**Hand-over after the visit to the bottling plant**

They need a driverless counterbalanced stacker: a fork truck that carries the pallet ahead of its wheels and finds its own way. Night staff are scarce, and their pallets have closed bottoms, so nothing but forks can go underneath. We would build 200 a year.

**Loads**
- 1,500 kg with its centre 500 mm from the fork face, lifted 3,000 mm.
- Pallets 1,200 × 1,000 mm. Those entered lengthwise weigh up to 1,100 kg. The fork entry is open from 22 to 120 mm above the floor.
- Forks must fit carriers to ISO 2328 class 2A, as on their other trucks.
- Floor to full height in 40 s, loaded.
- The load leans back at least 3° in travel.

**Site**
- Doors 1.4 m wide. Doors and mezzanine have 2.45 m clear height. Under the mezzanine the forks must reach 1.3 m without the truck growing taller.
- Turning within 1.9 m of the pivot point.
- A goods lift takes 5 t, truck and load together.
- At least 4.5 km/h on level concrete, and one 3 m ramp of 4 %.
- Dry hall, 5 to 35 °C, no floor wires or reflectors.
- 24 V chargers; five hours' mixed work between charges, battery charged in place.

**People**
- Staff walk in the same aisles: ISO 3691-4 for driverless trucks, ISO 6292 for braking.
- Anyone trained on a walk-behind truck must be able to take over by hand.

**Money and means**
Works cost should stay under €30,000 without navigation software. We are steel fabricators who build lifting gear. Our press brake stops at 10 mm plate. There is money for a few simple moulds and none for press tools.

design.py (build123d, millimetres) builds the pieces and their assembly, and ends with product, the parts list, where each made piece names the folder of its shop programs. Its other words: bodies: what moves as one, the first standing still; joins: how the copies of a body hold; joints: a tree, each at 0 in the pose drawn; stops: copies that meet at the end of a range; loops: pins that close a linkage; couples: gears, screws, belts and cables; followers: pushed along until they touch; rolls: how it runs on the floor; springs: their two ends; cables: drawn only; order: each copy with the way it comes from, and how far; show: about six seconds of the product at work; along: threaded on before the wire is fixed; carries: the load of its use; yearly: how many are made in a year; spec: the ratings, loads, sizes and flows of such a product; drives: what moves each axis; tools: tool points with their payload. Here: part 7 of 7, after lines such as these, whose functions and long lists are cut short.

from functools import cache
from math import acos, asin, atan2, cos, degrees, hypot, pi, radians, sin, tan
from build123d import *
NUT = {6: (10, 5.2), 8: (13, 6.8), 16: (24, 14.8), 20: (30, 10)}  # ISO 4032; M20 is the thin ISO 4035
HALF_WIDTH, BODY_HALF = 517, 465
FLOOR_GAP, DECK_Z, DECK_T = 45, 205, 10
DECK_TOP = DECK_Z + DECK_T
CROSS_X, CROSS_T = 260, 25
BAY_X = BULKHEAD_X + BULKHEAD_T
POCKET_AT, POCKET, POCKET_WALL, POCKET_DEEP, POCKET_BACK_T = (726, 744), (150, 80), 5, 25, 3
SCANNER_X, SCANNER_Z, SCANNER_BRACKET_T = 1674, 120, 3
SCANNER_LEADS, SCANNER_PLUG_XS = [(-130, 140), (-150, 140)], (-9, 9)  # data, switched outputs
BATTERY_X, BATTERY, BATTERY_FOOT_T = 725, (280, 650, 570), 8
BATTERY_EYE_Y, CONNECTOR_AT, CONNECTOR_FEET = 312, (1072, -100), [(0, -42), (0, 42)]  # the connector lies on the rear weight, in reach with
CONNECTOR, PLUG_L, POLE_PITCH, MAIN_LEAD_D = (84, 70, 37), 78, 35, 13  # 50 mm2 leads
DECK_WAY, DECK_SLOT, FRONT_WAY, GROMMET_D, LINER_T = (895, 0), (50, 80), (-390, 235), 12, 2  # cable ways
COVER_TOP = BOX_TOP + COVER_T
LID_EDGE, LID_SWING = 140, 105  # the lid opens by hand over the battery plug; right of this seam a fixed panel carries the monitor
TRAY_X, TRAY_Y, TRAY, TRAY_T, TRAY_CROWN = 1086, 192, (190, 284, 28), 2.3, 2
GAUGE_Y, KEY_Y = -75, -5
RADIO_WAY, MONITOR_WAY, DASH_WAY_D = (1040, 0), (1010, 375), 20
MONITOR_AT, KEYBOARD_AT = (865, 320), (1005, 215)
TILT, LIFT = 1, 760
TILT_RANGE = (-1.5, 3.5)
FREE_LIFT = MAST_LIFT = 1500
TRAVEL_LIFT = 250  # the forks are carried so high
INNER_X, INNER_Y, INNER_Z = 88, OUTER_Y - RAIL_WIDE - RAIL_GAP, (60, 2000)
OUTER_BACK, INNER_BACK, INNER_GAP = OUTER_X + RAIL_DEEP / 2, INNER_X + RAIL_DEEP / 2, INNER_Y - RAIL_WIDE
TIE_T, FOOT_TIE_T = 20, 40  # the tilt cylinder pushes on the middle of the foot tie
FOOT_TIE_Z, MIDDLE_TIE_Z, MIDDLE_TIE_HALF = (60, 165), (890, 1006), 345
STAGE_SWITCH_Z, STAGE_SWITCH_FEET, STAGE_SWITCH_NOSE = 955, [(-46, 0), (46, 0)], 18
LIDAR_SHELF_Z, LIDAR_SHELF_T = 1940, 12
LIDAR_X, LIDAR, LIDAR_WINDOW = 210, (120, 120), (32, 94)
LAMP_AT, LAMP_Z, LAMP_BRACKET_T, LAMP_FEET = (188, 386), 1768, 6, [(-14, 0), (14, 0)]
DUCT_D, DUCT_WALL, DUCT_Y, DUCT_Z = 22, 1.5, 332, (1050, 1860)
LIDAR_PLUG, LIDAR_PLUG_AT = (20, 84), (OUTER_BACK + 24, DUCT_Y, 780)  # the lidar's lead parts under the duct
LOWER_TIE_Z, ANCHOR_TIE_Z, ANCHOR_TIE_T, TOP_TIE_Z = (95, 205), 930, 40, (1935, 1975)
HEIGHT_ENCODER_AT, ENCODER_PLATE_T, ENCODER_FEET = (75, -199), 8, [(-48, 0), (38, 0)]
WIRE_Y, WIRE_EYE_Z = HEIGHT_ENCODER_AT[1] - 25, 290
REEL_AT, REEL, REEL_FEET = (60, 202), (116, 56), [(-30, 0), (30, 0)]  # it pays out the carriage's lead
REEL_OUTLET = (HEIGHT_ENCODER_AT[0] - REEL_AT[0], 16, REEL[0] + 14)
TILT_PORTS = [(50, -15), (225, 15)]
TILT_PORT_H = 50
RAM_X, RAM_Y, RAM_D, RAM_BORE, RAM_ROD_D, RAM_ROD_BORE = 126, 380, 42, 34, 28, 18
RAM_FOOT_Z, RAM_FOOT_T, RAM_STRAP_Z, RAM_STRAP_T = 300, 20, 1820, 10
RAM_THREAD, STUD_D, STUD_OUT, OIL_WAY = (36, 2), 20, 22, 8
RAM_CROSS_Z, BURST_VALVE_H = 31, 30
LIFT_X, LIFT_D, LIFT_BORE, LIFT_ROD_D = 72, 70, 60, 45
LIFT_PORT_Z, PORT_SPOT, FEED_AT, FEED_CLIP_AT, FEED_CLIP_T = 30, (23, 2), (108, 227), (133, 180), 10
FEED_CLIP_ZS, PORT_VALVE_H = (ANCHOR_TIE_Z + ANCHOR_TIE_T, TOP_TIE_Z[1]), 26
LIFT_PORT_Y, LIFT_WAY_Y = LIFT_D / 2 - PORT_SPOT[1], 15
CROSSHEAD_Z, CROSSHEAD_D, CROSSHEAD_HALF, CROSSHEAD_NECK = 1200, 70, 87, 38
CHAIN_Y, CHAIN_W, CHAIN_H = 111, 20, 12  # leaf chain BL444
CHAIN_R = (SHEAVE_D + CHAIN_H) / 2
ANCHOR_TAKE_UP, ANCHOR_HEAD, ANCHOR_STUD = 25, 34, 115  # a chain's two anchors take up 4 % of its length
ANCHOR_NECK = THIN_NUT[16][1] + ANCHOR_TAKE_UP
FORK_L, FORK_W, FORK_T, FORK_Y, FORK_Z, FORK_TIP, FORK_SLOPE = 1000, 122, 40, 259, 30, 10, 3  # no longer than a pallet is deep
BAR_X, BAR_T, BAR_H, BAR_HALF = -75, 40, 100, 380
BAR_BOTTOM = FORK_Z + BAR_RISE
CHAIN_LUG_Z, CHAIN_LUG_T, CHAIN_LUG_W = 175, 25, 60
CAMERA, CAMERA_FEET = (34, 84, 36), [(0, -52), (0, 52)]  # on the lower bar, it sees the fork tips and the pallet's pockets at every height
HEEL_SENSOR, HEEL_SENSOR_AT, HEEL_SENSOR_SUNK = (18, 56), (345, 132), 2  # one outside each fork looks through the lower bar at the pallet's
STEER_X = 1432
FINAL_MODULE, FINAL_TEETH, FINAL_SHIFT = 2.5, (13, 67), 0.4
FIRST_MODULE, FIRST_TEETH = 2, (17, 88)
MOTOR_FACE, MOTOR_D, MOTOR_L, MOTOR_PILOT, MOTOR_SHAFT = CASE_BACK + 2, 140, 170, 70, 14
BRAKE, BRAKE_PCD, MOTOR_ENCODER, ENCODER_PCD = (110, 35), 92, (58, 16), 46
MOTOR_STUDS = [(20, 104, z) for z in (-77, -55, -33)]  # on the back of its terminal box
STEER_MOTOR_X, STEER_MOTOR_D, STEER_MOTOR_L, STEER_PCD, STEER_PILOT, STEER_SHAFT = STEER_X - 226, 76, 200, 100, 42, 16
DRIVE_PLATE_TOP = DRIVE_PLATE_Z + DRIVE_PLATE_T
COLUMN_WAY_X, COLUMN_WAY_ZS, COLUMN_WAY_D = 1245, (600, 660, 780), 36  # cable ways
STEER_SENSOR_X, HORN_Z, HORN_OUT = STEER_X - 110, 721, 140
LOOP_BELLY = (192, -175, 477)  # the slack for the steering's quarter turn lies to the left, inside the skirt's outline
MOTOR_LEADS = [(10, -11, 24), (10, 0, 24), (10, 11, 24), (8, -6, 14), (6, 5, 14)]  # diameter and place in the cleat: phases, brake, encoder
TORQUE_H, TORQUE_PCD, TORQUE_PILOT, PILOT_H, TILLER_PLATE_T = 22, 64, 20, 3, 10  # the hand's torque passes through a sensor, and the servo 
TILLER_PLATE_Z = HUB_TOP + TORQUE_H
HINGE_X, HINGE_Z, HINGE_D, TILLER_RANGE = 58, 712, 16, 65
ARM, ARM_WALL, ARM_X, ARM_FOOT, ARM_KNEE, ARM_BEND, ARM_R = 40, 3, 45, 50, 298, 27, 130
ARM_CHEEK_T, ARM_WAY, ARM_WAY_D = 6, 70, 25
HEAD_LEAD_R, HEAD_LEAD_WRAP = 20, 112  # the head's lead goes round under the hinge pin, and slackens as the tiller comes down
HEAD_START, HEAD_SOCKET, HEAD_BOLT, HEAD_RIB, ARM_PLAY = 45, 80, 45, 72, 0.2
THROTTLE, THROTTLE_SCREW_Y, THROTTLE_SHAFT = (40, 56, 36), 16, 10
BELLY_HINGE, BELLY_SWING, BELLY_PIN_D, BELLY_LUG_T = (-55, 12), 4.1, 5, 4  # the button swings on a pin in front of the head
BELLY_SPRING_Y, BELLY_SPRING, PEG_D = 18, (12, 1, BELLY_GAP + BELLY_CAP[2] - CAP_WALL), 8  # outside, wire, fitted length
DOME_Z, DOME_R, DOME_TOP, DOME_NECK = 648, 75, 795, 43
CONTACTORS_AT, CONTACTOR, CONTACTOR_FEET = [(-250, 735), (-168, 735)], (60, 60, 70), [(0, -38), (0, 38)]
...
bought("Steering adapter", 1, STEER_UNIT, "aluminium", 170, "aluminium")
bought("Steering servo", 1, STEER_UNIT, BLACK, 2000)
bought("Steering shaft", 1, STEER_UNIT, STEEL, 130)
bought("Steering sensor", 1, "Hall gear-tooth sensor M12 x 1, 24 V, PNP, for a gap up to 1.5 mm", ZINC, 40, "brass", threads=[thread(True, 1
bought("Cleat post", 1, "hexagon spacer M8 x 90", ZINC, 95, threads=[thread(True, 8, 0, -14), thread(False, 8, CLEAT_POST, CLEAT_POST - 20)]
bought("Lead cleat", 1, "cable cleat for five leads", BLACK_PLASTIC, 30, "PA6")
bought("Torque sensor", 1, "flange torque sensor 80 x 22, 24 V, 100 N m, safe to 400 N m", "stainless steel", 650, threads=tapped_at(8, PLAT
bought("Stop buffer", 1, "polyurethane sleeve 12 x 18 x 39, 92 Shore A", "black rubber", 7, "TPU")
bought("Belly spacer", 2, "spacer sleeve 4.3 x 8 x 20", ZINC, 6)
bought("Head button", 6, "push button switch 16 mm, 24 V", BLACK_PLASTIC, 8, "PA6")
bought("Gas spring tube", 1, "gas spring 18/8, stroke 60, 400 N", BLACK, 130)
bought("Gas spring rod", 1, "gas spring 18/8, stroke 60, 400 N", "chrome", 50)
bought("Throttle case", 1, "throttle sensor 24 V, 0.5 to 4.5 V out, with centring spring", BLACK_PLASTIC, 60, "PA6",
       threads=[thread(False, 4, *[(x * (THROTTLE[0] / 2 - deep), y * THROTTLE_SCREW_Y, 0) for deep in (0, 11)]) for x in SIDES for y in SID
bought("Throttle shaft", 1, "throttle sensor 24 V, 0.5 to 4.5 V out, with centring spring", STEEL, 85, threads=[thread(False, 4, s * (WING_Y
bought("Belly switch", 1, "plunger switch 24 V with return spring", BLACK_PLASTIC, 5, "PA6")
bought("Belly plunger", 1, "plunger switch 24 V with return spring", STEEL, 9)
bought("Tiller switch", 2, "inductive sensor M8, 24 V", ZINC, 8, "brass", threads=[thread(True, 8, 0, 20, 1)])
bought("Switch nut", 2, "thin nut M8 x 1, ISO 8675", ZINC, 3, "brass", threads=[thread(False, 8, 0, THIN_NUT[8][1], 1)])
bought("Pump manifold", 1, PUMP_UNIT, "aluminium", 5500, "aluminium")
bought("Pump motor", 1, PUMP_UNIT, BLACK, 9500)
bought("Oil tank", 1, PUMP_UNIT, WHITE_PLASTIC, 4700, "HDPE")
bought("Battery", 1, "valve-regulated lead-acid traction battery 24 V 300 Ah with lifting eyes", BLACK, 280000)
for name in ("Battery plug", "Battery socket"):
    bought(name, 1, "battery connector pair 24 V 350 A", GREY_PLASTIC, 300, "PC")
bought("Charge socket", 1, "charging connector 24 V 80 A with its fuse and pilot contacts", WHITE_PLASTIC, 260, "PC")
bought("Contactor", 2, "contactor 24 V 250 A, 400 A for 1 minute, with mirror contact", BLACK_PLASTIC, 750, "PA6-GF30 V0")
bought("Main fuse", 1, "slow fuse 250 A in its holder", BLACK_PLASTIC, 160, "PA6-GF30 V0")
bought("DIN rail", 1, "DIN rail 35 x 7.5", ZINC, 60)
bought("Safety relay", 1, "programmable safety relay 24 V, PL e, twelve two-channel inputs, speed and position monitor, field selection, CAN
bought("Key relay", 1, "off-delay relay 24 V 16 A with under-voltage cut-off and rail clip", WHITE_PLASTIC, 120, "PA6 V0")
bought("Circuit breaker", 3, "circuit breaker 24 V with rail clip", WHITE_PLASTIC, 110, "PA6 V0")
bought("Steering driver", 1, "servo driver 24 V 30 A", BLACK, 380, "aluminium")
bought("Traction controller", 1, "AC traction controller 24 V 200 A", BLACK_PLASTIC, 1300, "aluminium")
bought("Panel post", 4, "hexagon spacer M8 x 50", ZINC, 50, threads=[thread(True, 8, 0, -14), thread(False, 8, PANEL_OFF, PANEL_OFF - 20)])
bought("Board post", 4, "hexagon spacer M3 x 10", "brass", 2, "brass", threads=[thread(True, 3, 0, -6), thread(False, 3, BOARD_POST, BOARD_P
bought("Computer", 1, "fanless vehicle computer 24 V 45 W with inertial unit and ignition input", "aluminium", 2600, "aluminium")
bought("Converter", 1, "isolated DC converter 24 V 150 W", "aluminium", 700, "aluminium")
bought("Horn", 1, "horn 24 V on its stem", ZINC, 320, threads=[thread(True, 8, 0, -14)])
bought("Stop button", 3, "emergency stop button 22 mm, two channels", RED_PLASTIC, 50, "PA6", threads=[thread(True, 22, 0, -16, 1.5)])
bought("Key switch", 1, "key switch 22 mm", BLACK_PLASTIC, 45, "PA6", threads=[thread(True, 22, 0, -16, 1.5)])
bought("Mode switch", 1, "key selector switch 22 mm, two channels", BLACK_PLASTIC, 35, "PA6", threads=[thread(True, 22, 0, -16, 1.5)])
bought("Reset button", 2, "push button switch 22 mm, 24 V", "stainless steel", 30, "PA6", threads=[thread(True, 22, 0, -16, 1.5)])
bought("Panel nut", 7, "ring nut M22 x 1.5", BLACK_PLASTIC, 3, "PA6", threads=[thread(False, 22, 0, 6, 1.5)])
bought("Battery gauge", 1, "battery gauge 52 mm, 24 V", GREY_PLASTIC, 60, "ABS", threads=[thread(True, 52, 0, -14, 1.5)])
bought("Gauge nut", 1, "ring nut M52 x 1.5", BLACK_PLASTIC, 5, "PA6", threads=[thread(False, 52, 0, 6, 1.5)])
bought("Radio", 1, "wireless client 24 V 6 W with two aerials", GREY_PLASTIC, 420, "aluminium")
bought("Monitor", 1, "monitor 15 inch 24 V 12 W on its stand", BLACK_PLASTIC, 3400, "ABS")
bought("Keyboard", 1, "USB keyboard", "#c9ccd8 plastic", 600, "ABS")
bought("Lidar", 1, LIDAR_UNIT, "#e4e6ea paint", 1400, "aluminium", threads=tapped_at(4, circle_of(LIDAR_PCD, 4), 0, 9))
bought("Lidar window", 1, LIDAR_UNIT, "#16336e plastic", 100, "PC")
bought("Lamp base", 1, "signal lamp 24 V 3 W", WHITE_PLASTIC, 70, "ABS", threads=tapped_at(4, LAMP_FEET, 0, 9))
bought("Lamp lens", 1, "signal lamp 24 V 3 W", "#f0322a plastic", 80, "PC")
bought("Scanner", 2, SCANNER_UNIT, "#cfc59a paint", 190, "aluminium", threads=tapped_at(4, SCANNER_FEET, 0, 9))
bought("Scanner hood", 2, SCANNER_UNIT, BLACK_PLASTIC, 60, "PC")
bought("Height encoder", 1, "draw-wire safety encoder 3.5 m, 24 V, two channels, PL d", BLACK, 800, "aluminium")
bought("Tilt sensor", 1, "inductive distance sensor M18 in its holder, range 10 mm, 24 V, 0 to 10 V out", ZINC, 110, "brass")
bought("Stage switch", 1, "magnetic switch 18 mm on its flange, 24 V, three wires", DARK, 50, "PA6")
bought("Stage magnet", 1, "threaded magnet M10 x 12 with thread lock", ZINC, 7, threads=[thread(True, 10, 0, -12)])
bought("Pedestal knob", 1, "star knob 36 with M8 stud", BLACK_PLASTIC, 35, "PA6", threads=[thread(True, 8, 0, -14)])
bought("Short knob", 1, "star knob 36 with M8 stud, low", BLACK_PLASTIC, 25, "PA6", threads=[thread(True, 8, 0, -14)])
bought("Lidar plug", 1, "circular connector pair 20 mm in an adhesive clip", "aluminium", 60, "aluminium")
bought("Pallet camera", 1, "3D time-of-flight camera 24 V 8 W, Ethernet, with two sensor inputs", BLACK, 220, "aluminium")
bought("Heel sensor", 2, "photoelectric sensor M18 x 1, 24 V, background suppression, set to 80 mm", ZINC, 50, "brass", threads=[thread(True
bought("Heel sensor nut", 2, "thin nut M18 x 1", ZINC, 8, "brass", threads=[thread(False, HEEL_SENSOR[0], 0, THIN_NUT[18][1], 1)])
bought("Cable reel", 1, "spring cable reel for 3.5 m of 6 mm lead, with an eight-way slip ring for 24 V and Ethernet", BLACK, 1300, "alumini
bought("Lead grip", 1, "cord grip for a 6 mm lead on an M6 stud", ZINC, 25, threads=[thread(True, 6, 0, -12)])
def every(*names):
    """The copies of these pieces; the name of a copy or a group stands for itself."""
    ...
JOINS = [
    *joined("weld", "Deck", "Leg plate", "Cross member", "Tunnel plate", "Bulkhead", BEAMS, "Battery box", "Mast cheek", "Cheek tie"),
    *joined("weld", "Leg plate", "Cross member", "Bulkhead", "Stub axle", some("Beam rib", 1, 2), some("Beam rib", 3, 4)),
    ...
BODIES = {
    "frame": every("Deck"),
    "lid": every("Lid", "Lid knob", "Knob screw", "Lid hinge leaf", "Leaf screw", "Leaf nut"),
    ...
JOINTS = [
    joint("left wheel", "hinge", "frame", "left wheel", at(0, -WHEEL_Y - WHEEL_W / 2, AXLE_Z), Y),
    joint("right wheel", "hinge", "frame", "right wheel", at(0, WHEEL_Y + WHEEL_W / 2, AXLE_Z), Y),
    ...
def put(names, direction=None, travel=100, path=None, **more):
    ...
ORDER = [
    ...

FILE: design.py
    *put("@dash", Z, 120), *put("@lid", Z), *put("Lid hinge screw", -X, 20), *put("Lid panel", Z), *put("Cover screw", Z, 30),
    *put("Monitor", Z), *put("Keyboard", path=[[0, -18, 0], [0, 0, 35], [0, -70, 0], [0, 0, 300]]),
]


# ---------------------------------------------------------------- chains, hoses and cables
RED, BLUE, WHITE, GREY, SHEATH = "#b3202a plastic", "#2a52a8 plastic", "#e4e2da plastic", "#8d9094 rubber", "black rubber"


def cable(d, finish, *route, body="frame"):
    """A lead from corner to corner, with round bends. After the name of a body, the next bend hangs free and leads onto that body."""
    corners, bodies = [], []
    for item in route:
        if isinstance(item, str):
            body = item
        else:
            corners.append(Vector(item))
            bodies.append(body)
    runs = [b - a for a, b in zip(corners, corners[1:])]
    turns = [0, *(tan(radians(a.get_angle(b)) / 2) for a, b in zip(runs, runs[1:])), 0]
    room = [0.98 * run.length / max(a + b, 0.01) for run, a, b in zip(runs, turns, turns[1:])]
    through = [(bodies[0], corners[0], runs[0])]
    for k in range(1, len(runs)):
        cut = turns[k] * min(room[k - 1], room[k], 5 * d if bodies[k] == bodies[k - 1] else 500)
        through.append((bodies[k - 1], corners[k] - runs[k - 1].normalized() * cut, runs[k - 1]))
        if cut > 0.01:
            through.append((bodies[k], corners[k] + runs[k].normalized() * cut, runs[k]))
    through.append((bodies[-1], corners[-1], runs[-1]))
    return {"d": d, "finish": finish, "through": [[name, [round(v, 2) for v in turned(p)], turned(run.normalized())] for name, p, run in through]}


def hung(first, second):
    """One lead from two held runs; between them it hangs free."""
    return {**first, "through": first["through"] + second["through"]}


def lead(place, x=0, y=0, z=0, out=Z, long=20):
    """A terminal on a part, and the first corner of the lead that leaves it."""
    return [point(place, x, y, z), point(place, *(Vector(x, y, z) + out * long))]


def jumper(d, finish, start, end, x):
    """An arch between two terminals on the panel, which stands out to x."""
    return cable(d, finish, start, (x, *start[1:]), (x, *end[1:]), end)


def rise(terminal, x):
    return [terminal, (x, *terminal[1:])]


def on_mast(*corners):
    return [point(MAST, *c) for c in corners]


def column_way(k, dx=0, dz=0, near=-85, far=85):
    return [(COLUMN_WAY_X + dx, y, COLUMN_WAY_ZS[k] + dz) for y in (near, far)]


def down_tunnel(y, y_box, z=816):
    """From the top of the battery box down behind the battery, and forward under the deck."""
    return [(DECK_WAY[0], y_box, z), (DECK_WAY[0], y, 640), (DECK_WAY[0], y, 192)]


def lift_chain(y):
    top = [("crosshead", point(PISTON, CHAIN_R * cos(a), y, CROSSHEAD_Z + CHAIN_R * sin(a)), way(MAST, Vector(-sin(a), 0, cos(a)))) for a in (pi * k / 4 for k in range(5))]
    eye = ANCHOR_NECK + ANCHOR_HEAD
    ends = [("inner mast", point(MAST, LIFT_X + CHAIN_R, y, ANCHOR_TIE_Z + ANCHOR_TIE_T + eye), way(MAST, Z)),
            ("carriage", point(CARRIAGE, LIFT_X - CHAIN_R, y, CHAIN_LUG_Z + CHAIN_LUG_T + eye), way(MAST, -Z))]
    return {"d": CHAIN_H - 1, "finish": "blackened steel", "through": [[name, turned(p), turned(run)] for name, p, run in (ends[0], *top, ends[1])]}


def hose(d, y, z, port, *route):
    """Down from the pump's port, under the tank and forward through the bulkhead."""
    x, side, _ = start = point(PUMP, *PUMP_PORTS[port], -14)
    return cable(d, SHEATH, start, (x, side, z - 50), (max(x, BAY_X + 5 * d + 3), y, z), *route)


def motor_lead(k, finish, start, x, *route):
    """Along the left column, round the housing and through the cleat; from there a free loop of 450 hangs to the left and down to the drive unit."""
    d, y, z = MOTOR_LEADS[k]
    side, skew = y - 57, -0.47 * y
    held = cable(d, finish, *rise(start, x), (x, *point(CLEAT, 0, side, z)[1:]), point(CLEAT, skew - 60, side, z), point(CLEAT, skew - 12, y, z), point(CLEAT, 40, y, z))
    held["through"].append(["frame", turned(point(STEER * Pos(LOOP_BELLY), y, MOTOR_LEADS[0][2] - z)), turned(-Z)])
    return hung(held, cable(d, finish, *route, body="drive unit"))


def tiller_lead(d, start, x, place, y, *route):
    """Through the left column, up between the two, out under the dash's edge, and down into the dome on the steering axis."""
    held = cable(d, SHEATH, *rise(start, x), *column_way(0, *place, -125, y), (1334, y, COLUMN_WAY_ZS[0] + place[1]), (1334, y, 752), (1381, y, 797), (1386, y, 811))
    return hung(held, cable(d, SHEATH, (*route[0][:2], DOME_TOP + 7), *route, body="drive unit"))


def head_lead(d, y):
    """Down between the lugs, free round the underside of the hinge pin, and up a corner of the arm."""
    x, z = polar(HEAD_LEAD_R, -HEAD_LEAD_WRAP)
    held = tiller_lead(d, SOCKET["tiller"], 1247, (-6, 4), y, (STEER_X, y, HINGE_Z + 3), point(HINGE, x, y, z))
    up_arm = [(HEAD_LEAD_R, y, 1), (16, -y, ARM_WAY - 12), (ARM_CORNER[0], 8, ARM_WAY + 2), (*ARM_CORNER, ARM_WAY + 60), (*ARM_CORNER, ARM_KNEE - 17)]
    in_head = [point(HEAD, -11, 11, 17 - HEAD_START), point(THROTTLE_PLACE, -11, 11, -THROTTLE[2] / 2)]
    return hung(held, cable(d, SHEATH, *[point(HINGE, *p) for p in up_arm], *in_head, body="tiller"))


def front_scanner_lead(k, y, *route):
    """On through the tunnel, down in front of the cross member, and along the scanner's shelf."""
    plug = lead(FRONT_SCANNER, SCANNER_PLUG_XS[k], -40, SCANNER_LEADS[k][1] - SCANNER_Z, -Y, 36 - 14 * k)
    x, side, z = CROSS_X - 6, plug[1][1], 158 + 7 * k
    return cable(5, SHEATH, *route, (DECK_WAY[0], y, 192), (x + 32, y, 192), (x, y, z), (x, side, z), (x, side, FLOOR_GAP + 3), (70, side, FLOOR_GAP + 3), *plug[::-1])


def foot_lead(d, y, side, plug, *route):
    """On through the tunnel, down behind the mast's foot tie and under it."""
    x, low = OUTER_BACK + FOOT_TIE_T + 34, FOOT_TIE_Z[0] - 8
    return cable(d, SHEATH, *route, (DECK_WAY[0], y, 192), "outer mast", *on_mast((x, y, 197), (x, side, 197), (x, side, low), (100, side, low)), *plug[::-1])


def on_carriage(*corners):
    return [point(CARRIAGE, *c) for c in corners]


def heel_lead(s, sensor, plug):
    """Up behind the lower bar, and along its top past the roller plate to the camera."""
    x, y, z = BAR_X + BAR_T - 12, s * HEEL_SENSOR_AT[0], BAR_BOTTOM + BAR_H + 2
    along_bar = on_carriage((-1, y, z), (x, y, z), (x, s * 200, z), (-6, s * 140, CAMERA_Z))
    return cable(4, SHEATH, *lead(sensor, z=HEEL_SENSOR[1], long=16), *along_bar, *plug[::-1], body="carriage")


def round_corner_weight(k):
    """From the rear scanner through its plate, and forward along the left corner weight's inner face."""
    (y, z), gap = SCANNER_LEADS[k], 7 * (1 - k)
    return [*REAR_SCANNER_PLUGS[k], (1590, y, z), (STEER_X + 70, gap - 198, z), (STEER_X - 58, gap - 198, z), (STEER_X - 130, gap - 314, z), (BAY_X + 20 - gap, gap - 314, z)]


SOCKET = {name: point(BOARD_PLACE, x, y, BOARD_POST + BOARD[2] + 1) for name, (x, y) in SOCKETS.items()}
B_MINUS, B_PLUS, *PHASES = (point(CONTROLLER, x, 34, 56) for x in range(-44, 45, 22))
CONTROLLER_PINS = [point(CONTROLLER, x, -22, 58) for x in range(-28, 29, 14)]
DRIVER_PINS = [point(DRIVER, x, 0, 46) for x in range(-40, 41, 20)]
FUSE_IN, FUSE_OUT = (point(FUSE, 0, y, 44) for y in (-30, 30))
(MAIN_OUT, MAIN_IN), (PUMP_IN, PUMP_OUT) = ([point(c, 0, y, CONTACTOR[2] + 12) for y in (-16, 16)] for c in CONTACTORS)
BREAKER_INS, BREAKER_OUTS = ([point(b, x, 0, 48) for b in BREAKERS] for x in (-32, 32))
RELAY_OUT = {name: point(RELAY, 32, 14 * k - 35, 54) for k, name in enumerate(("minus", "CAN", "traction", "brake", "contactor", "valves"))}
RELAY_IN = {name: point(RELAY, -32, 6.5 * k - 39, 54) for k, name in enumerate(
    ("charger", "rear scanner", "speed", "front scanner", "height", "left stop", "right stop", "dash stop", "mode", "left tiller", "right tiller", "mirror", "key"))}
KEY_RELAY_PIN = {name: point(KEY_RELAY, x, y, 48) for name, x, y in (("in", -32, -5), ("key", -32, 5), ("minus", 32, -5), ("out", 32, 5))}
GRIP_AT, CAMERA_Z = (HEIGHT_ENCODER_AT[0], REEL_AT[1] + REEL_OUTLET[1]), BAR_BOTTOM + BAR_H + 20
CAMERA_PLUGS = [lead(CAMERA_PLACE, CAMERA[0] / 2 + 8, y, 20, X, 24) for y in (-24, 24, 0)]  # heel sensors, reel
PORTS = [lead(COMPUTER, x, -112, 25, -Y, 40) for x in range(-60, 61, 20)]
BATTERY_POLES = [(BATTERY_X + 130, y, DECK_TOP + BATTERY[2] + 12) for y, _ in LEAD_WAYS]
PLUG_X, SOCKET_X = CONNECTOR_AT[0] - CONNECTOR[0] / 2 - PLUG_L, CONNECTOR_AT[0] + CONNECTOR[0] / 2
(PLUS_Y, LEAD_Z), (MINUS_Y, _) = LEAD_WAYS
REAR_SCANNER_PLUGS = [lead(SCANNER, x, -40, z - SCANNER_Z, -Y, -y - 40) for x, (y, z) in zip(SCANNER_PLUG_XS, SCANNER_LEADS)]
RAIL_BACK, DUCT_X = OUTER_BACK + 10, OUTER_BACK + DUCT_D / 2
ARM_CORNER = (ARM_X - 11.5, 12)

# Supply rails
#   24 V battery, 300 Ah: 350 A plug and socket, 250 A slow fuse, 50 mm2 cables; it gives 212 A driving and lifting at rated power, and 375 A for seconds
#   24 V drives, behind the main contactor (250 A, 400 A for a minute): traction controller (200 A), pump contactor and motor (150 A, 35 mm2), 25 A breaker to the steering driver
#   24 V control, 10 A breaker and key switch: safety relay with scanners, tiller switches and height encoder; interface board (5 V, 0.5 A from a 72 V regulator); gauge
#   24 V valves, 4 A: out of the board's "enable" plug, through a contact of the safety relay and back; it feeds only the four valves and the pump contactor's coil
#   24 V isolated, 6 A, 10 A breaker, key relay and converter: computer, which feeds lidar, pallet camera, radio, monitor and keyboard
#     with the key off the computer's ignition lead shuts it down, and the key relay opens 60 s later; it opens too when the battery stays under 21 V
#   charging, 50 A: charge socket, behind the fuse
# Loads, drivers and cables
#   drive motor: traction controller, three phase leads; its brake (1 A) and encoder: the controller's plug, two grey leads, each looped on to the safety relay
#   steering servo with encoder: steering driver, one hybrid lead; steering sensor, which counts the sprocket's teeth as a check on that encoder: board
#   torque sensor under the tiller: the steering driver's analogue input; in hand mode the servo turns the way the hand pushes, from 5 N m on
#   pump motor: pump contactor, whose coil the board switches; four valves (1 A each; lift and lower by pulse width), horn and lamp: board, low-side switches
#   tilt sensor and throttle: the board's analogue inputs, where 0 V is a broken lead; stage switch, mode switch and the head's six buttons: its digital ones
#   belly switch: board, and looped on to the traction controller's own reversing input
#   pallet camera: computer, by the reel's lead; the heel sensors hang on its inputs. A pallet is lifted only when both see its deck, and left only when neither does
#   lowering stops when the height encoder stands still with the valve open, which is a slack chain
# Stop circuit, which passes neither computer nor CAN; board, horn, lamp and gauge stay live through every stop
#   three stop buttons with the reset buttons, key switch, the main contactor's mirror contact: the relay drops the main contactor, traction enable, brake and valves
#   the charge socket's pilot contacts: the same, for as long as a charger is plugged in
#   both scanners, in automatic mode: it drops traction enable, brake and valves; their leads also carry the relay's choice of field
#     forks 250 up or more (height encoder): the carriage and its pallet are clear of the front scanner's plane, and the travel field holds up to full speed
#     at 0.3 m/s or less (motor encoder): a load-station field leaves out the forks and the pallet's place
#     forks under 250: the relay allows only 0.3 m/s and mutes the front scanner, which the carriage crosses, so that the forks can always rise; lamp and horn warn
#       the computer's map allows driverless travel forks-first like this only in load stations closed to walkers
#   keyed mode switch: in hand mode it mutes the scanners, and the relay drops traction enable and brake unless both tiller switches see their cams
#   the scanners' second leads give the computer their measurements, by which it slows down
# CAN: computer, board, traction controller, steering driver, and the safety relay, which reports its state and the forks' height
CABLES = [
    *[lift_chain(s * CHAIN_Y + dy) for s in SIDES for dy in (-5, 5)],
    cable(1, STEEL, point(HEIGHT_ENCODER, 0, WIRE_Y - HEIGHT_ENCODER_AT[1], 88), "carriage", point(CARRIAGE, HEIGHT_ENCODER_AT[0], WIRE_Y, WIRE_EYE_Z - 3), body="outer mast"),
    # oil
    *[hose(d, y, z, port, (250, y, z), "outer mast", *on_mast((172, y, 188), (172, s * RAM_Y, 188), (RAM_X, s * RAM_Y, 232), (RAM_X, s * RAM_Y, RAM_FOOT_Z - NUT[STUD_D][1] - BURST_VALVE_H)))
      for (d, y, z), port, s in zip(RAM_HOSES, (1, 0), SIDES)],
    *[hose(d, y, z, port, (800, y, z), "tilt barrel", (700, y, 175), *lead(TILT_CYLINDER, y, -TILT_PORT_H, along - 12, -Z, 40)[::-1])
      for (d, y, z), port, (along, _) in zip(TILT_HOSES, (3, 2), TILT_PORTS)],
    # a steel pipe leads the oil from the head of the right ram to the central cylinder
    cable(10, "blackened steel", *on_mast((RAM_X, RAM_Y - 24, INNER_Z[1] + 40), (*FEED_AT, INNER_Z[1] + 50), (*FEED_AT, LOWER_TIE_Z[1] + LIFT_PORT_Z),
                                          (LIFT_X, 130, LOWER_TIE_Z[1] + LIFT_PORT_Z), (LIFT_X, LIFT_PORT_Y + PORT_VALVE_H + 20, LOWER_TIE_Z[1] + LIFT_PORT_Z)), body="inner mast"),
    # power
    *[cable(MAIN_LEAD_D, finish, (x, y, z), (PLUG_X - 42, y, z), (PLUG_X - 42, y, LEAD_Z), (PLUG_X, y, LEAD_Z)) for finish, (x, y, z) in zip((RED, SHEATH), BATTERY_POLES)],
    cable(MAIN_LEAD_D, RED, (SOCKET_X, PLUS_Y, LEAD_Z), (1180, PLUS_Y, LEAD_Z), (1235, PLUS_Y, 720), (1350, PLUS_Y, 720), *rise(FUSE_IN, 1350)[::-1]),
    cable(MAIN_LEAD_D, SHEATH, (SOCKET_X, MINUS_Y, LEAD_Z), (BAY_X + 3, MINUS_Y, LEAD_Z), (1193, MINUS_Y, LEAD_Z), (1193, -98, 520), (1350, -98, 520), *rise(B_MINUS, 1350)[::-1]),
    *[jumper(MAIN_LEAD_D, RED, start, end, 1333) for start, end in ((FUSE_OUT, MAIN_IN), (MAIN_OUT, B_PLUS), (MAIN_OUT, PUMP_IN))],
    cable(8, RED, *lead(CHARGE, -8, 38, 46, Y, 30), (1322, -358, 500), (1322, -358, 730), *rise(FUSE_OUT, 1322)[::-1]),
    cable(8, SHEATH, *lead(CHARGE, 10, 38, 46, Y, 50), (1315, -310, 490), *rise(B_MINUS, 1315)[::-1]),
    cable(12, RED, *rise(PUMP_OUT, 1342), (1318, -125, 680), *column_way(1, 9, -2, -115, 90), *lead(PUMP, 36, -64, 165, -Y, 25)[::-1]),
    cable(12, SHEATH, *rise(B_MINUS, 1305), (1296, -205, 610), *column_way(1, -7, -2, -125, 90), *lead(PUMP, 14, -64, 165, -Y, 25)[::-1]),
    *[motor_lead(k, SHEATH, PHASES[k], 1300 + 6 * k, point(MOTOR, x, y + 22, MOTOR_FACE + z), point(MOTOR, x, y + 8, MOTOR_FACE + z)) for k, (x, y, z) in enumerate(MOTOR_STUDS)],
    motor_lead(3, GREY, CONTROLLER_PINS[3], 1326, (STEER_X + 126, -46, 350), (STEER_X + 96, -46, 350), *lead(MOTOR_TAIL, 0, -BRAKE[0] / 2, 20, -Y, 41)[::-1]),
    motor_lead(4, GREY, CONTROLLER_PINS[4], 1326, (STEER_X + 126, -55, 350), (STEER_X + 105, -55, 350), (STEER_X + 105, -142, 340), *lead(MOTOR_TAIL, 0, -MOTOR_ENCODER[0] / 2, BRAKE[1] + 8, -Y, 50)[::-1]),
    cable(7, SHEATH, *lead(STEER_MOTOR, 0, -STEER_MOTOR_D / 2 - 12, -150, -Y, 40), (1235, -116, 440), (1290, -130, 500), *rise(DRIVER_PINS[4], 1290)[::-1]),
    # control supply
    *[jumper(3, RED, FUSE_OUT, terminal, 1296 + 4 * k) for k, terminal in enumerate(BREAKER_INS[1:])],
    jumper(4, RED, MAIN_OUT, BREAKER_INS[0], 1304), jumper(4, RED, BREAKER_OUTS[0], DRIVER_PINS[0], 1280), jumper(4, BLUE, B_MINUS, DRIVER_PINS[0], 1286),
    jumper(3, BLUE, B_MINUS, SOCKET["supply"], 1282), jumper(3, RED, RELAY_IN["key"], SOCKET["supply"], 1298), jumper(3, BLUE, B_MINUS, RELAY_OUT["minus"], 1292),
    jumper(3, RED, BREAKER_OUTS[2], KEY_RELAY_PIN["in"], 1294), jumper(3, RED, RELAY_IN["key"], KEY_RELAY_PIN["key"], 1276), jumper(3, BLUE, B_MINUS, KEY_RELAY_PIN["minus"], 1288),
    cable(3, WHITE, *rise(KEY_RELAY_PIN["key"], 1270), (1270, -349, 690), (1270, -349, 824), (1105, -349, 824), (1105, -60, 730), *lead(COMPUTER, 60, -112, 42, -Y, 30)[::-1]),
    jumper(4, RED, RELAY_OUT["valves"], SOCKET["enable"], 1286), jumper(3, WHITE, RELAY_OUT["traction"], CONTROLLER_PINS[0], 1296), jumper(4, WHITE, RELAY_OUT["brake"], CONTROLLER_PINS[3], 1300),
    cable(4, WHITE, *rise(RELAY_OUT["contactor"], 1290), (1280, -296, 660), *lead(CONTACTORS[0], -CONTACTOR[0] / 2, -8, 30, -X, 18)[::-1]),
    cable(4, WHITE, *rise(RELAY_IN["mirror"], 1300), (1300, -310, 690), *lead(CONTACTORS[0], -CONTACTOR[0] / 2, 8, 50, -X, 24)[::-1]),
    cable(4, WHITE, *rise(SOCKET["pump"], 1255), (1255, -120, 695), *lead(CONTACTORS[1], CONTACTOR[0] / 2, 0, 30, X, 18)[::-1]),
    *[cable(3, finish, *rise(start, 1276), (1276, y, 690), (1276, y, 816), (1110, y, 816), *lead(CONVERTER, 48, y - CONVERTER_AT[1], 20, X, 22)[::-1])
      for finish, start, y in ((RED, KEY_RELAY_PIN["out"], -300), (BLUE, B_MINUS, -292))],
    cable(6, SHEATH, *lead(CONVERTER, 30, 78, 20, Y, 24), (1100, -160, 712), (1100, -30, 712), *PORTS[6][::-1]),
    *[cable(3, RED, *lead(KEY_SWITCH, 0, dy, -32, -Z, 14), *column_way(2, 0, dy, KEY_Y + dy - 8, -110), (1296 + dy, -130, 690 - dy), *rise(end, 1296 + dy)[::-1])
      for dy, end in ((-4, BREAKER_OUTS[1]), (4, RELAY_IN["key"]))],
    cable(3, WHITE, *lead(GAUGE, 0, 0, -14, -Z, 45), (1270, -110, 680), *rise(SOCKET["supply"], 1266)[::-1]),
    # CAN
    jumper(4, BLUE, SOCKET["drives"], DRIVER_PINS[1], 1276), jumper(4, BLUE, DRIVER_PINS[2], CONTROLLER_PINS[1], 1290), jumper(4, BLUE, CONTROLLER_PINS[1], RELAY_OUT["CAN"], 1284),
    cable(4, BLUE, *rise(SOCKET["computer"], 1250), (1250, -218, 680), (1250, -210, 816), (1090, -210, 816), *PORTS[5][::-1]),

    # stop circuit
    cable(5, WHITE, *rise(RELAY_IN["left stop"], 1284), (1284, -390, 600), (1284, -372, 816), (900, -372, 816), (820, -352, POCKET_AT[1]), *lead(STOP_BUTTONS[0], 0, 0, -42, -Z, 30)[::-1]),
    cable(5, WHITE, *rise(RELAY_IN["right stop"], 1292), (1292, -384, 610), (1292, -364, 824), (900, -364, 824), (900, 352, 824), (820, 352, POCKET_AT[1]), *lead(STOP_BUTTONS[1], 0, 0, -42, -Z, 30)[::-1]),
    cable(5, WHITE, *lead(STOP_BUTTONS[2], 0, 0, -42, -Z, 25), (1280, 130, 760), *column_way(2, 8, -8, -95, 110)[::-1], (1312, -140, 740), *rise(RELAY_IN["dash stop"], 1312)[::-1]),
    *[cable(2, finish, *lead(reset, 0, y, -32, -Z, 30), *lead(stop, -6, y, -42, -Z, 20)[::-1]) for reset, stop in zip(RESET_BUTTONS, STOP_BUTTONS) for finish, y in ((WHITE, -4), (BLUE, 4))],
    cable(4, WHITE, *lead(MODE_SWITCH, 5, 0, -32, -Z, 25), *column_way(2, 8, 8, -100, 110)[::-1], (1304, -125, 720), *rise(RELAY_IN["mode"], 1304)[::-1]),
    cable(5, WHITE, *round_corner_weight(1), (BAY_X + 20, -314, 322), (1290, -314, 322), (1290, -388, 400), *rise(RELAY_IN["rear scanner"], 1290)[::-1]),
    cable(3, WHITE, *lead(CHARGE, -22, 38, 30, Y, 24), (1278, -372, 470), *rise(RELAY_IN["charger"], 1278)[::-1]),
    jumper(4, WHITE, CONTROLLER_PINS[4], RELAY_IN["speed"], 1308),
    foot_lead(5, -20, -104, lead(HEIGHT_ENCODER, -5, 64, 42, Y, 30), *rise(RELAY_IN["height"], 1278), (1272, -394, 560), (1268, -340, 808), (DECK_WAY[0] - 16, -340, 808), (DECK_WAY[0] - 16, -20, 620),
              (DECK_WAY[0], -20, 540)),
    *[tiller_lead(2.5, RELAY_IN[name], 1312, place, y, (STEER_X - 6, y / 4, z), point(seat, -4, 0, 6))
      for name, place, y, z, seat in zip(("left tiller", "right tiller"), ((-11, -3), (-3, 12)), (-8, 8), (HINGE_Z + 12, HINGE_Z - 21), SWITCH_SEATS)],
    front_scanner_lead(1, 20, *rise(RELAY_IN["front scanner"], 1279), (1279, -394, 590), (1276, -356, 810), (DECK_WAY[0] - 8, -356, 810), (DECK_WAY[0] - 8, 20, 620)),
    # the board's loads and inputs
    *[cable(4, SHEATH, *rise(SOCKET["valves"], 1262), *column_way(0, dx, dz, -110, 120), (1320, 200, 600 + dz), *lead(PUMP, *end, X, 24)[::-1])
      for dx, dz, end in ((4, -8, (70, 100, 18)), (10, -2, (70, 100, 52)), (10, 4, (70, 72, 35)), (4, 10, (-4, 90, 100)))],
    cable(4, SHEATH, *lead(at(BAY_X, 0, HORN_Z), HORN_OUT - 26, 0, -22, -Z, 25), *column_way(1, 0, 12, -20, -110), *rise(SOCKET["horn"], COLUMN_WAY_X)[::-1]),
    cable(4, SHEATH, *lead(MODE_SWITCH, 0, 0, -32, -Z, 25), *column_way(2, -8, 8, -100, 110)[::-1], (1272, -125, 660), *rise(SOCKET["mode"], 1272)[::-1]),
    cable(4, SHEATH, *lead(at(STEER_SENSOR_X, 0, DRIVE_PLATE_TOP), z=24, long=40), *column_way(0, -6, -8, 0, -110), *rise(SOCKET["steering"], 1245)[::-1]),
    head_lead(6, 2.5),
    tiller_lead(4, DRIVER_PINS[3], 1272, (1, -2), -3.5, (STEER_X, -3.5, TILLER_PLATE_Z + PILOT_H)),
    jumper(4, SHEATH, SOCKET["tiller"], SOCKET["buttons"], 1240), jumper(3, WHITE, SOCKET["tiller"], CONTROLLER_PINS[2], 1284),
    *[cable(1.6, finish, point(button, x, 0, -18), point(button, x, 0, -24 - 4 * (2 - k % 3)), point(THROTTLE_PLACE, x, (-1 if k < 3 else 1) * (6 + 4 * (k % 3)), -THROTTLE[2] / 2), body="tiller")
      for k, button in enumerate(HEAD_BUTTONS) for finish, x in ((WHITE, -3), (BLUE, 3))],
    *[cable(1.6, finish, point(THROTTLE_PLACE, 0, y, THROTTLE[2] / 2), point(BELLY, 0, y, -14), body="tiller") for finish, y in ((WHITE, -3), (BLUE, 3))],
    cable(5, SHEATH, *rise(SOCKET["tilt"], 1270), (1270, -290, 640), (1270, -290, 808), (DECK_WAY[0], -290, 808), (DECK_WAY[0], FRONT_WAY[0], 600), (DECK_WAY[0], *FRONT_WAY), (500, *FRONT_WAY),
          (490, -90, 222), (300, -130, 222), (290, -300, 240), (420, -280, 270), (330, -415, 330), (228, -415, 360), (224, -415, 450), (185, -415, 690), point(TILT_SENSOR, 11, 0, 24)),
    # up the mast
    cable(4, SHEATH, *rise(SOCKET["stage"], 1264), (1264, -210, 816), *down_tunnel(-12, -210), "outer mast",
          *on_mast((RAIL_BACK - 6, -12, 197), (RAIL_BACK - 6, 317, 197), (RAIL_BACK - 6, 317, 820), (RAIL_BACK + 14, 300, 880), (RAIL_BACK + 14, 260, STAGE_SWITCH_Z + 18),
                   (RAIL_BACK + 14, 0, STAGE_SWITCH_Z + 30), (RAIL_BACK + 14, 0, STAGE_SWITCH_Z + 9))),
    cable(4, SHEATH, *rise(SOCKET["lamp"], 1246), (1246, -130, 690), (1246, -125, 790), (1190, -160, 816), *down_tunnel(-4, -160), "outer mast",
          *on_mast((RAIL_BACK, -4, 197), (RAIL_BACK, 337, 197), (RAIL_BACK - 4, 347, 330), (RAIL_BACK - 4, 347, 820), (RAIL_BACK + 14, 347, 880), (RAIL_BACK + 14, 337, 1012), (DUCT_X, 337, 1040),
                   (DUCT_X, 337, DUCT_Z[1] + 24), (225, 345, DUCT_Z[1] + 24), (232, 360, LAMP_Z - 30), (*LAMP_AT, LAMP_Z - 30)), point(LAMP)),
    cable(6, SHEATH, *PORTS[0], (DECK_WAY[0], -22, 675), (DECK_WAY[0], 4, 560), (DECK_WAY[0], 4, 192), "outer mast",
          *on_mast((RAIL_BACK + 6, 4, 198), (RAIL_BACK + 6, DUCT_Y, 198), (RAIL_BACK - 4, DUCT_Y, 330), (RAIL_BACK - 4, DUCT_Y, 680)), *lead(LIDAR_PLUG_PLACE, out=-Z, long=30)[::-1]),
    cable(6, SHEATH, point(LIDAR_PLUG_PLACE, z=LIDAR_PLUG[1]), *on_mast((RAIL_BACK + 14, 330, 1010), (DUCT_X, 330, 1042), (DUCT_X, 330, DUCT_Z[1] + 20), (195, 310, LIDAR_SHELF_Z - 10), (195, 200, LIDAR_SHELF_Z + 22)),
          *lead(LIDAR_FOOT, 0, LIDAR[0] / 2 + 12, 14, Y, 35)[::-1], body="outer mast"),
    # to the carriage
    foot_lead(6, 27, 132, lead(REEL_PLACE, 0, -REEL[1] / 2 - 12, REEL[0] / 2 + 2, -Y, 30), *PORTS[1], (DECK_WAY[0] + 10, -34, 690), (DECK_WAY[0] + 10, 10, 620), (DECK_WAY[0], 27, 540)),
    hung(cable(6, SHEATH, *lead(REEL_PLACE, *REEL_OUTLET, long=5), body="outer mast"),
         cable(6, SHEATH, *on_carriage((*GRIP_AT, WIRE_EYE_Z - 12), (*GRIP_AT, WIRE_EYE_Z + 45), (-6, 190, WIRE_EYE_Z + 45), (-6, 0, WIRE_EYE_Z)), *CAMERA_PLUGS[2][::-1], body="carriage")),
    *[heel_lead(s, sensor, plug) for s, sensor, plug in zip(SIDES, HEEL_SENSORS, CAMERA_PLUGS)],
    # the computer's other leads
    front_scanner_lead(0, 12, *PORTS[2], (960, -10, 720), (DECK_WAY[0], 12, 700)),
    cable(5, SHEATH, *round_corner_weight(0), (1160, -150, 400), (1160, -150, 816), (1080, -150, 816), *PORTS[4][::-1]),
    cable(6, SHEATH, (*RADIO_WAY, COVER_TOP), (*RADIO_WAY, 780), *PORTS[3][::-1]),
    cable(6, SHEATH, *lead(at(*MONITOR_AT, COVER_TOP), 100, MONITOR_WAY[1] + 3 - MONITOR_AT[1], 22, X, 45), (MONITOR_WAY[0], MONITOR_WAY[1] + 3, 760), *lead(COMPUTER, -20, 112, 25, Y, 50)[::-1]),
    cable(3, SHEATH, *lead(at(*KEYBOARD_AT, COVER_TOP + TRAY[2]), MONITOR_WAY[0] - KEYBOARD_AT[0], 64, 8, Y, 92), (MONITOR_WAY[0], MONITOR_WAY[1] - 4, 770), *lead(COMPUTER, 0, 112, 25, Y, 50)[::-1]),
]

RATED_LOAD, LOAD_CENTRE = 14700, TRUCK * CARRIAGE * Pos(BAR_X - FORK_T - 500, 0, FORK_Z + FORK_T)

product = {
    "name": "Autonomous counterbalanced stacker",
    "yearly": 200,
    "pieces": PIECES,
    "bodies": BODIES,
    "joins": JOINS,
    "joints": JOINTS,
    "stops": [{"joint": "tiller", "at": angle, "between": ["Stop buffer-1", "Tiller lug-1"]} for angle in (0, TILLER_RANGE)]
    + [{"joint": "belly button", "at": 0, "between": ["Belly button-1", "Belly bracket-1"]}, {"joint": "belly button", "at": BELLY_SWING, "between": ["Belly button-1", "Head shell-2"]}]
    + [{"joint": "fork lift", "at": -LIFT, "between": ["Roller plate-1", "Carriage stop-1"]}, {"joint": "fork lift", "at": FREE_LIFT - LIFT, "between": ["Roller plate-1", "Rail cap-1"]}]
    + [{"joint": "lid", "at": 0, "between": ["Lid-1", "Battery box-1"]}, {"joint": "lid", "at": LID_SWING, "between": ["Lid hinge leaf-1", "Lid hinge base-1"]}]
    + [{"joint": "mast lift", "at": 0, "between": ["Ram guide-1", "Ram base-1"]}, {"joint": "mast lift", "at": MAST_LIFT, "between": ["Ram guide-1", "Ram gland-1"]}],
    "loops": [{"between": ["tilt rod", "outer mast"], "at": point(TRUCK, TILT_EYE[0], 0, TILT_EYE[1]), "axis": turned(Y)},
              {"between": ["gas spring rod", "drive unit"], "at": point(TRUCK * HINGE, STRUT_AT[0], 0, STRUT_AT[1]), "axis": turned(Y)}],
    "couples": [
        {"follows": "layshaft", "drive": "drive", "ratio": -FINAL_TEETH[1] / FINAL_TEETH[0], "between": ["Layshaft-1", "Final gear-1"]},
        {"follows": "drive rotor", "drive": "layshaft", "ratio": -FIRST_TEETH[1] / FIRST_TEETH[0], "between": ["Motor pinion-1", "First gear-1"]},
        {"follows": "steering motor", "drive": "steering", "between": ["Steering pinion-1", "Steering sprocket-1"], "belt": "Steering chain-1"},
        {"follows": "lift stroke", "drive": "fork lift", "ratio": 0.5, "cable": True}],  # the rod pushes and the leaf chains carry the forks at twice its travel
    "followers": [{"joint": "belly plunger", "between": ["Belly plunger-1", "Belly button-1"], "toward": 1}],
    "springs": [{"copy": copy, "from": ["tiller", point(TRUCK * seat)], "to": ["belly button", point(TRUCK * seat, z=BELLY_SPRING[2])]}
                for copy, seat in zip(every("Belly spring"), BELLY_SPRINGS)],
    "rolls": {"along": turned(-X), "wheels": [["left wheel", "Load tyre-1"], ["right wheel", "Load tyre-2"], ["drive", "Drive tyre-1"]], "driven_by": "drive"},
    "drives": [  # a cylinder is rated at 15.5 MPa and peaks at the relief's 17; its "brake" is the shut valve, and both rams lift the mast
        {"joint": "drive", "by": ["Drive motor stator-1", "Drive motor rotor-1"], "rated": 122, "peak": 370, "speed": 675, "brake": True},
        {"joint": "steering", "by": ["Steering gearbox-1", "Steering shaft-1"], "rated": 170, "peak": 300, "speed": 60},
        {"joint": "tilt", "by": ["Tilt barrel-1", "Tilt rod-1"], "rated": 15000, "peak": 19000, "speed": 1.5, "brake": True},
        {"joint": "mast lift", "by": ["Ram barrel-1", "Ram rod-1"], "rated": 19000, "peak": 20900, "speed": 100, "brake": True},
        {"joint": "fork lift", "by": ["Lift barrel-1", "Lift rod-1"], "rated": 21900, "peak": 24000, "speed": 88, "brake": True}],
    "tools": [{"on": "Fork-1", "at": point(LOAD_CENTRE), "payload_kg": 1500}],
    "carries": [{"on": ["Fork-1", "Fork-2"], "newtons": RATED_LOAD}],
    "cables": CABLES,
    "order": ORDER,
    "show": [
        {"move": {"drive": -280}, "seconds": 1.2},
        {"move": {"fork lift": FREE_LIFT - LIFT, "tilt": TILT_RANGE[1] - TILT}, "seconds": 1.2},
        {"move": {"mast lift": MAST_LIFT}, "seconds": 1.4},
        {"move": {"mast lift": 0}, "seconds": 1.2},
        {"move": {"drive": 0, "fork lift": TRAVEL_LIFT - LIFT, "tilt": 0}, "seconds": 1.5},
        {"move": {"steering": 70, "tiller": 45}, "seconds": 1},
        {"move": {"steering": 0, "tiller": 0, "fork lift": 0}, "seconds": 1}],
    "spec": {"grams": 2780000,
             "size": [2 * HALF_WIDTH, None, None], "volts": 24,
             "work": [{"drive": "fork lift", "by": "fluid", "out": "fork lift", "travel": FREE_LIFT, "newtons": RATED_LOAD, "rated": 21900},
                      {"drive": "mast lift", "by": "fluid", "out": "mast lift", "travel": MAST_LIFT, "newtons": RATED_LOAD, "rated": 19000}],
             "flows": [{"of": "oil", "bar": 170, "bore": 6, "in": point(TRUCK * RAMS[1], z=RAM_FOOT_Z - NUT[STUD_D][1] - BURST_VALVE_H + 2),
                        "out": point(TRUCK * RAMS[1], y=-22, z=INNER_Z[1] + 40)}],
             "loads": [*[{"on": f"Fork-{k}", "newtons": RATED_LOAD / 2, "way": [0, 0, -1], "at": point(LOAD_CENTRE, y=s * FORK_Y)} for k, s in zip((1, 2), SIDES)],
                       *[{"in": barrel, "bar": 170} for barrel in every("Lift barrel", "Ram barrel")]]},
}
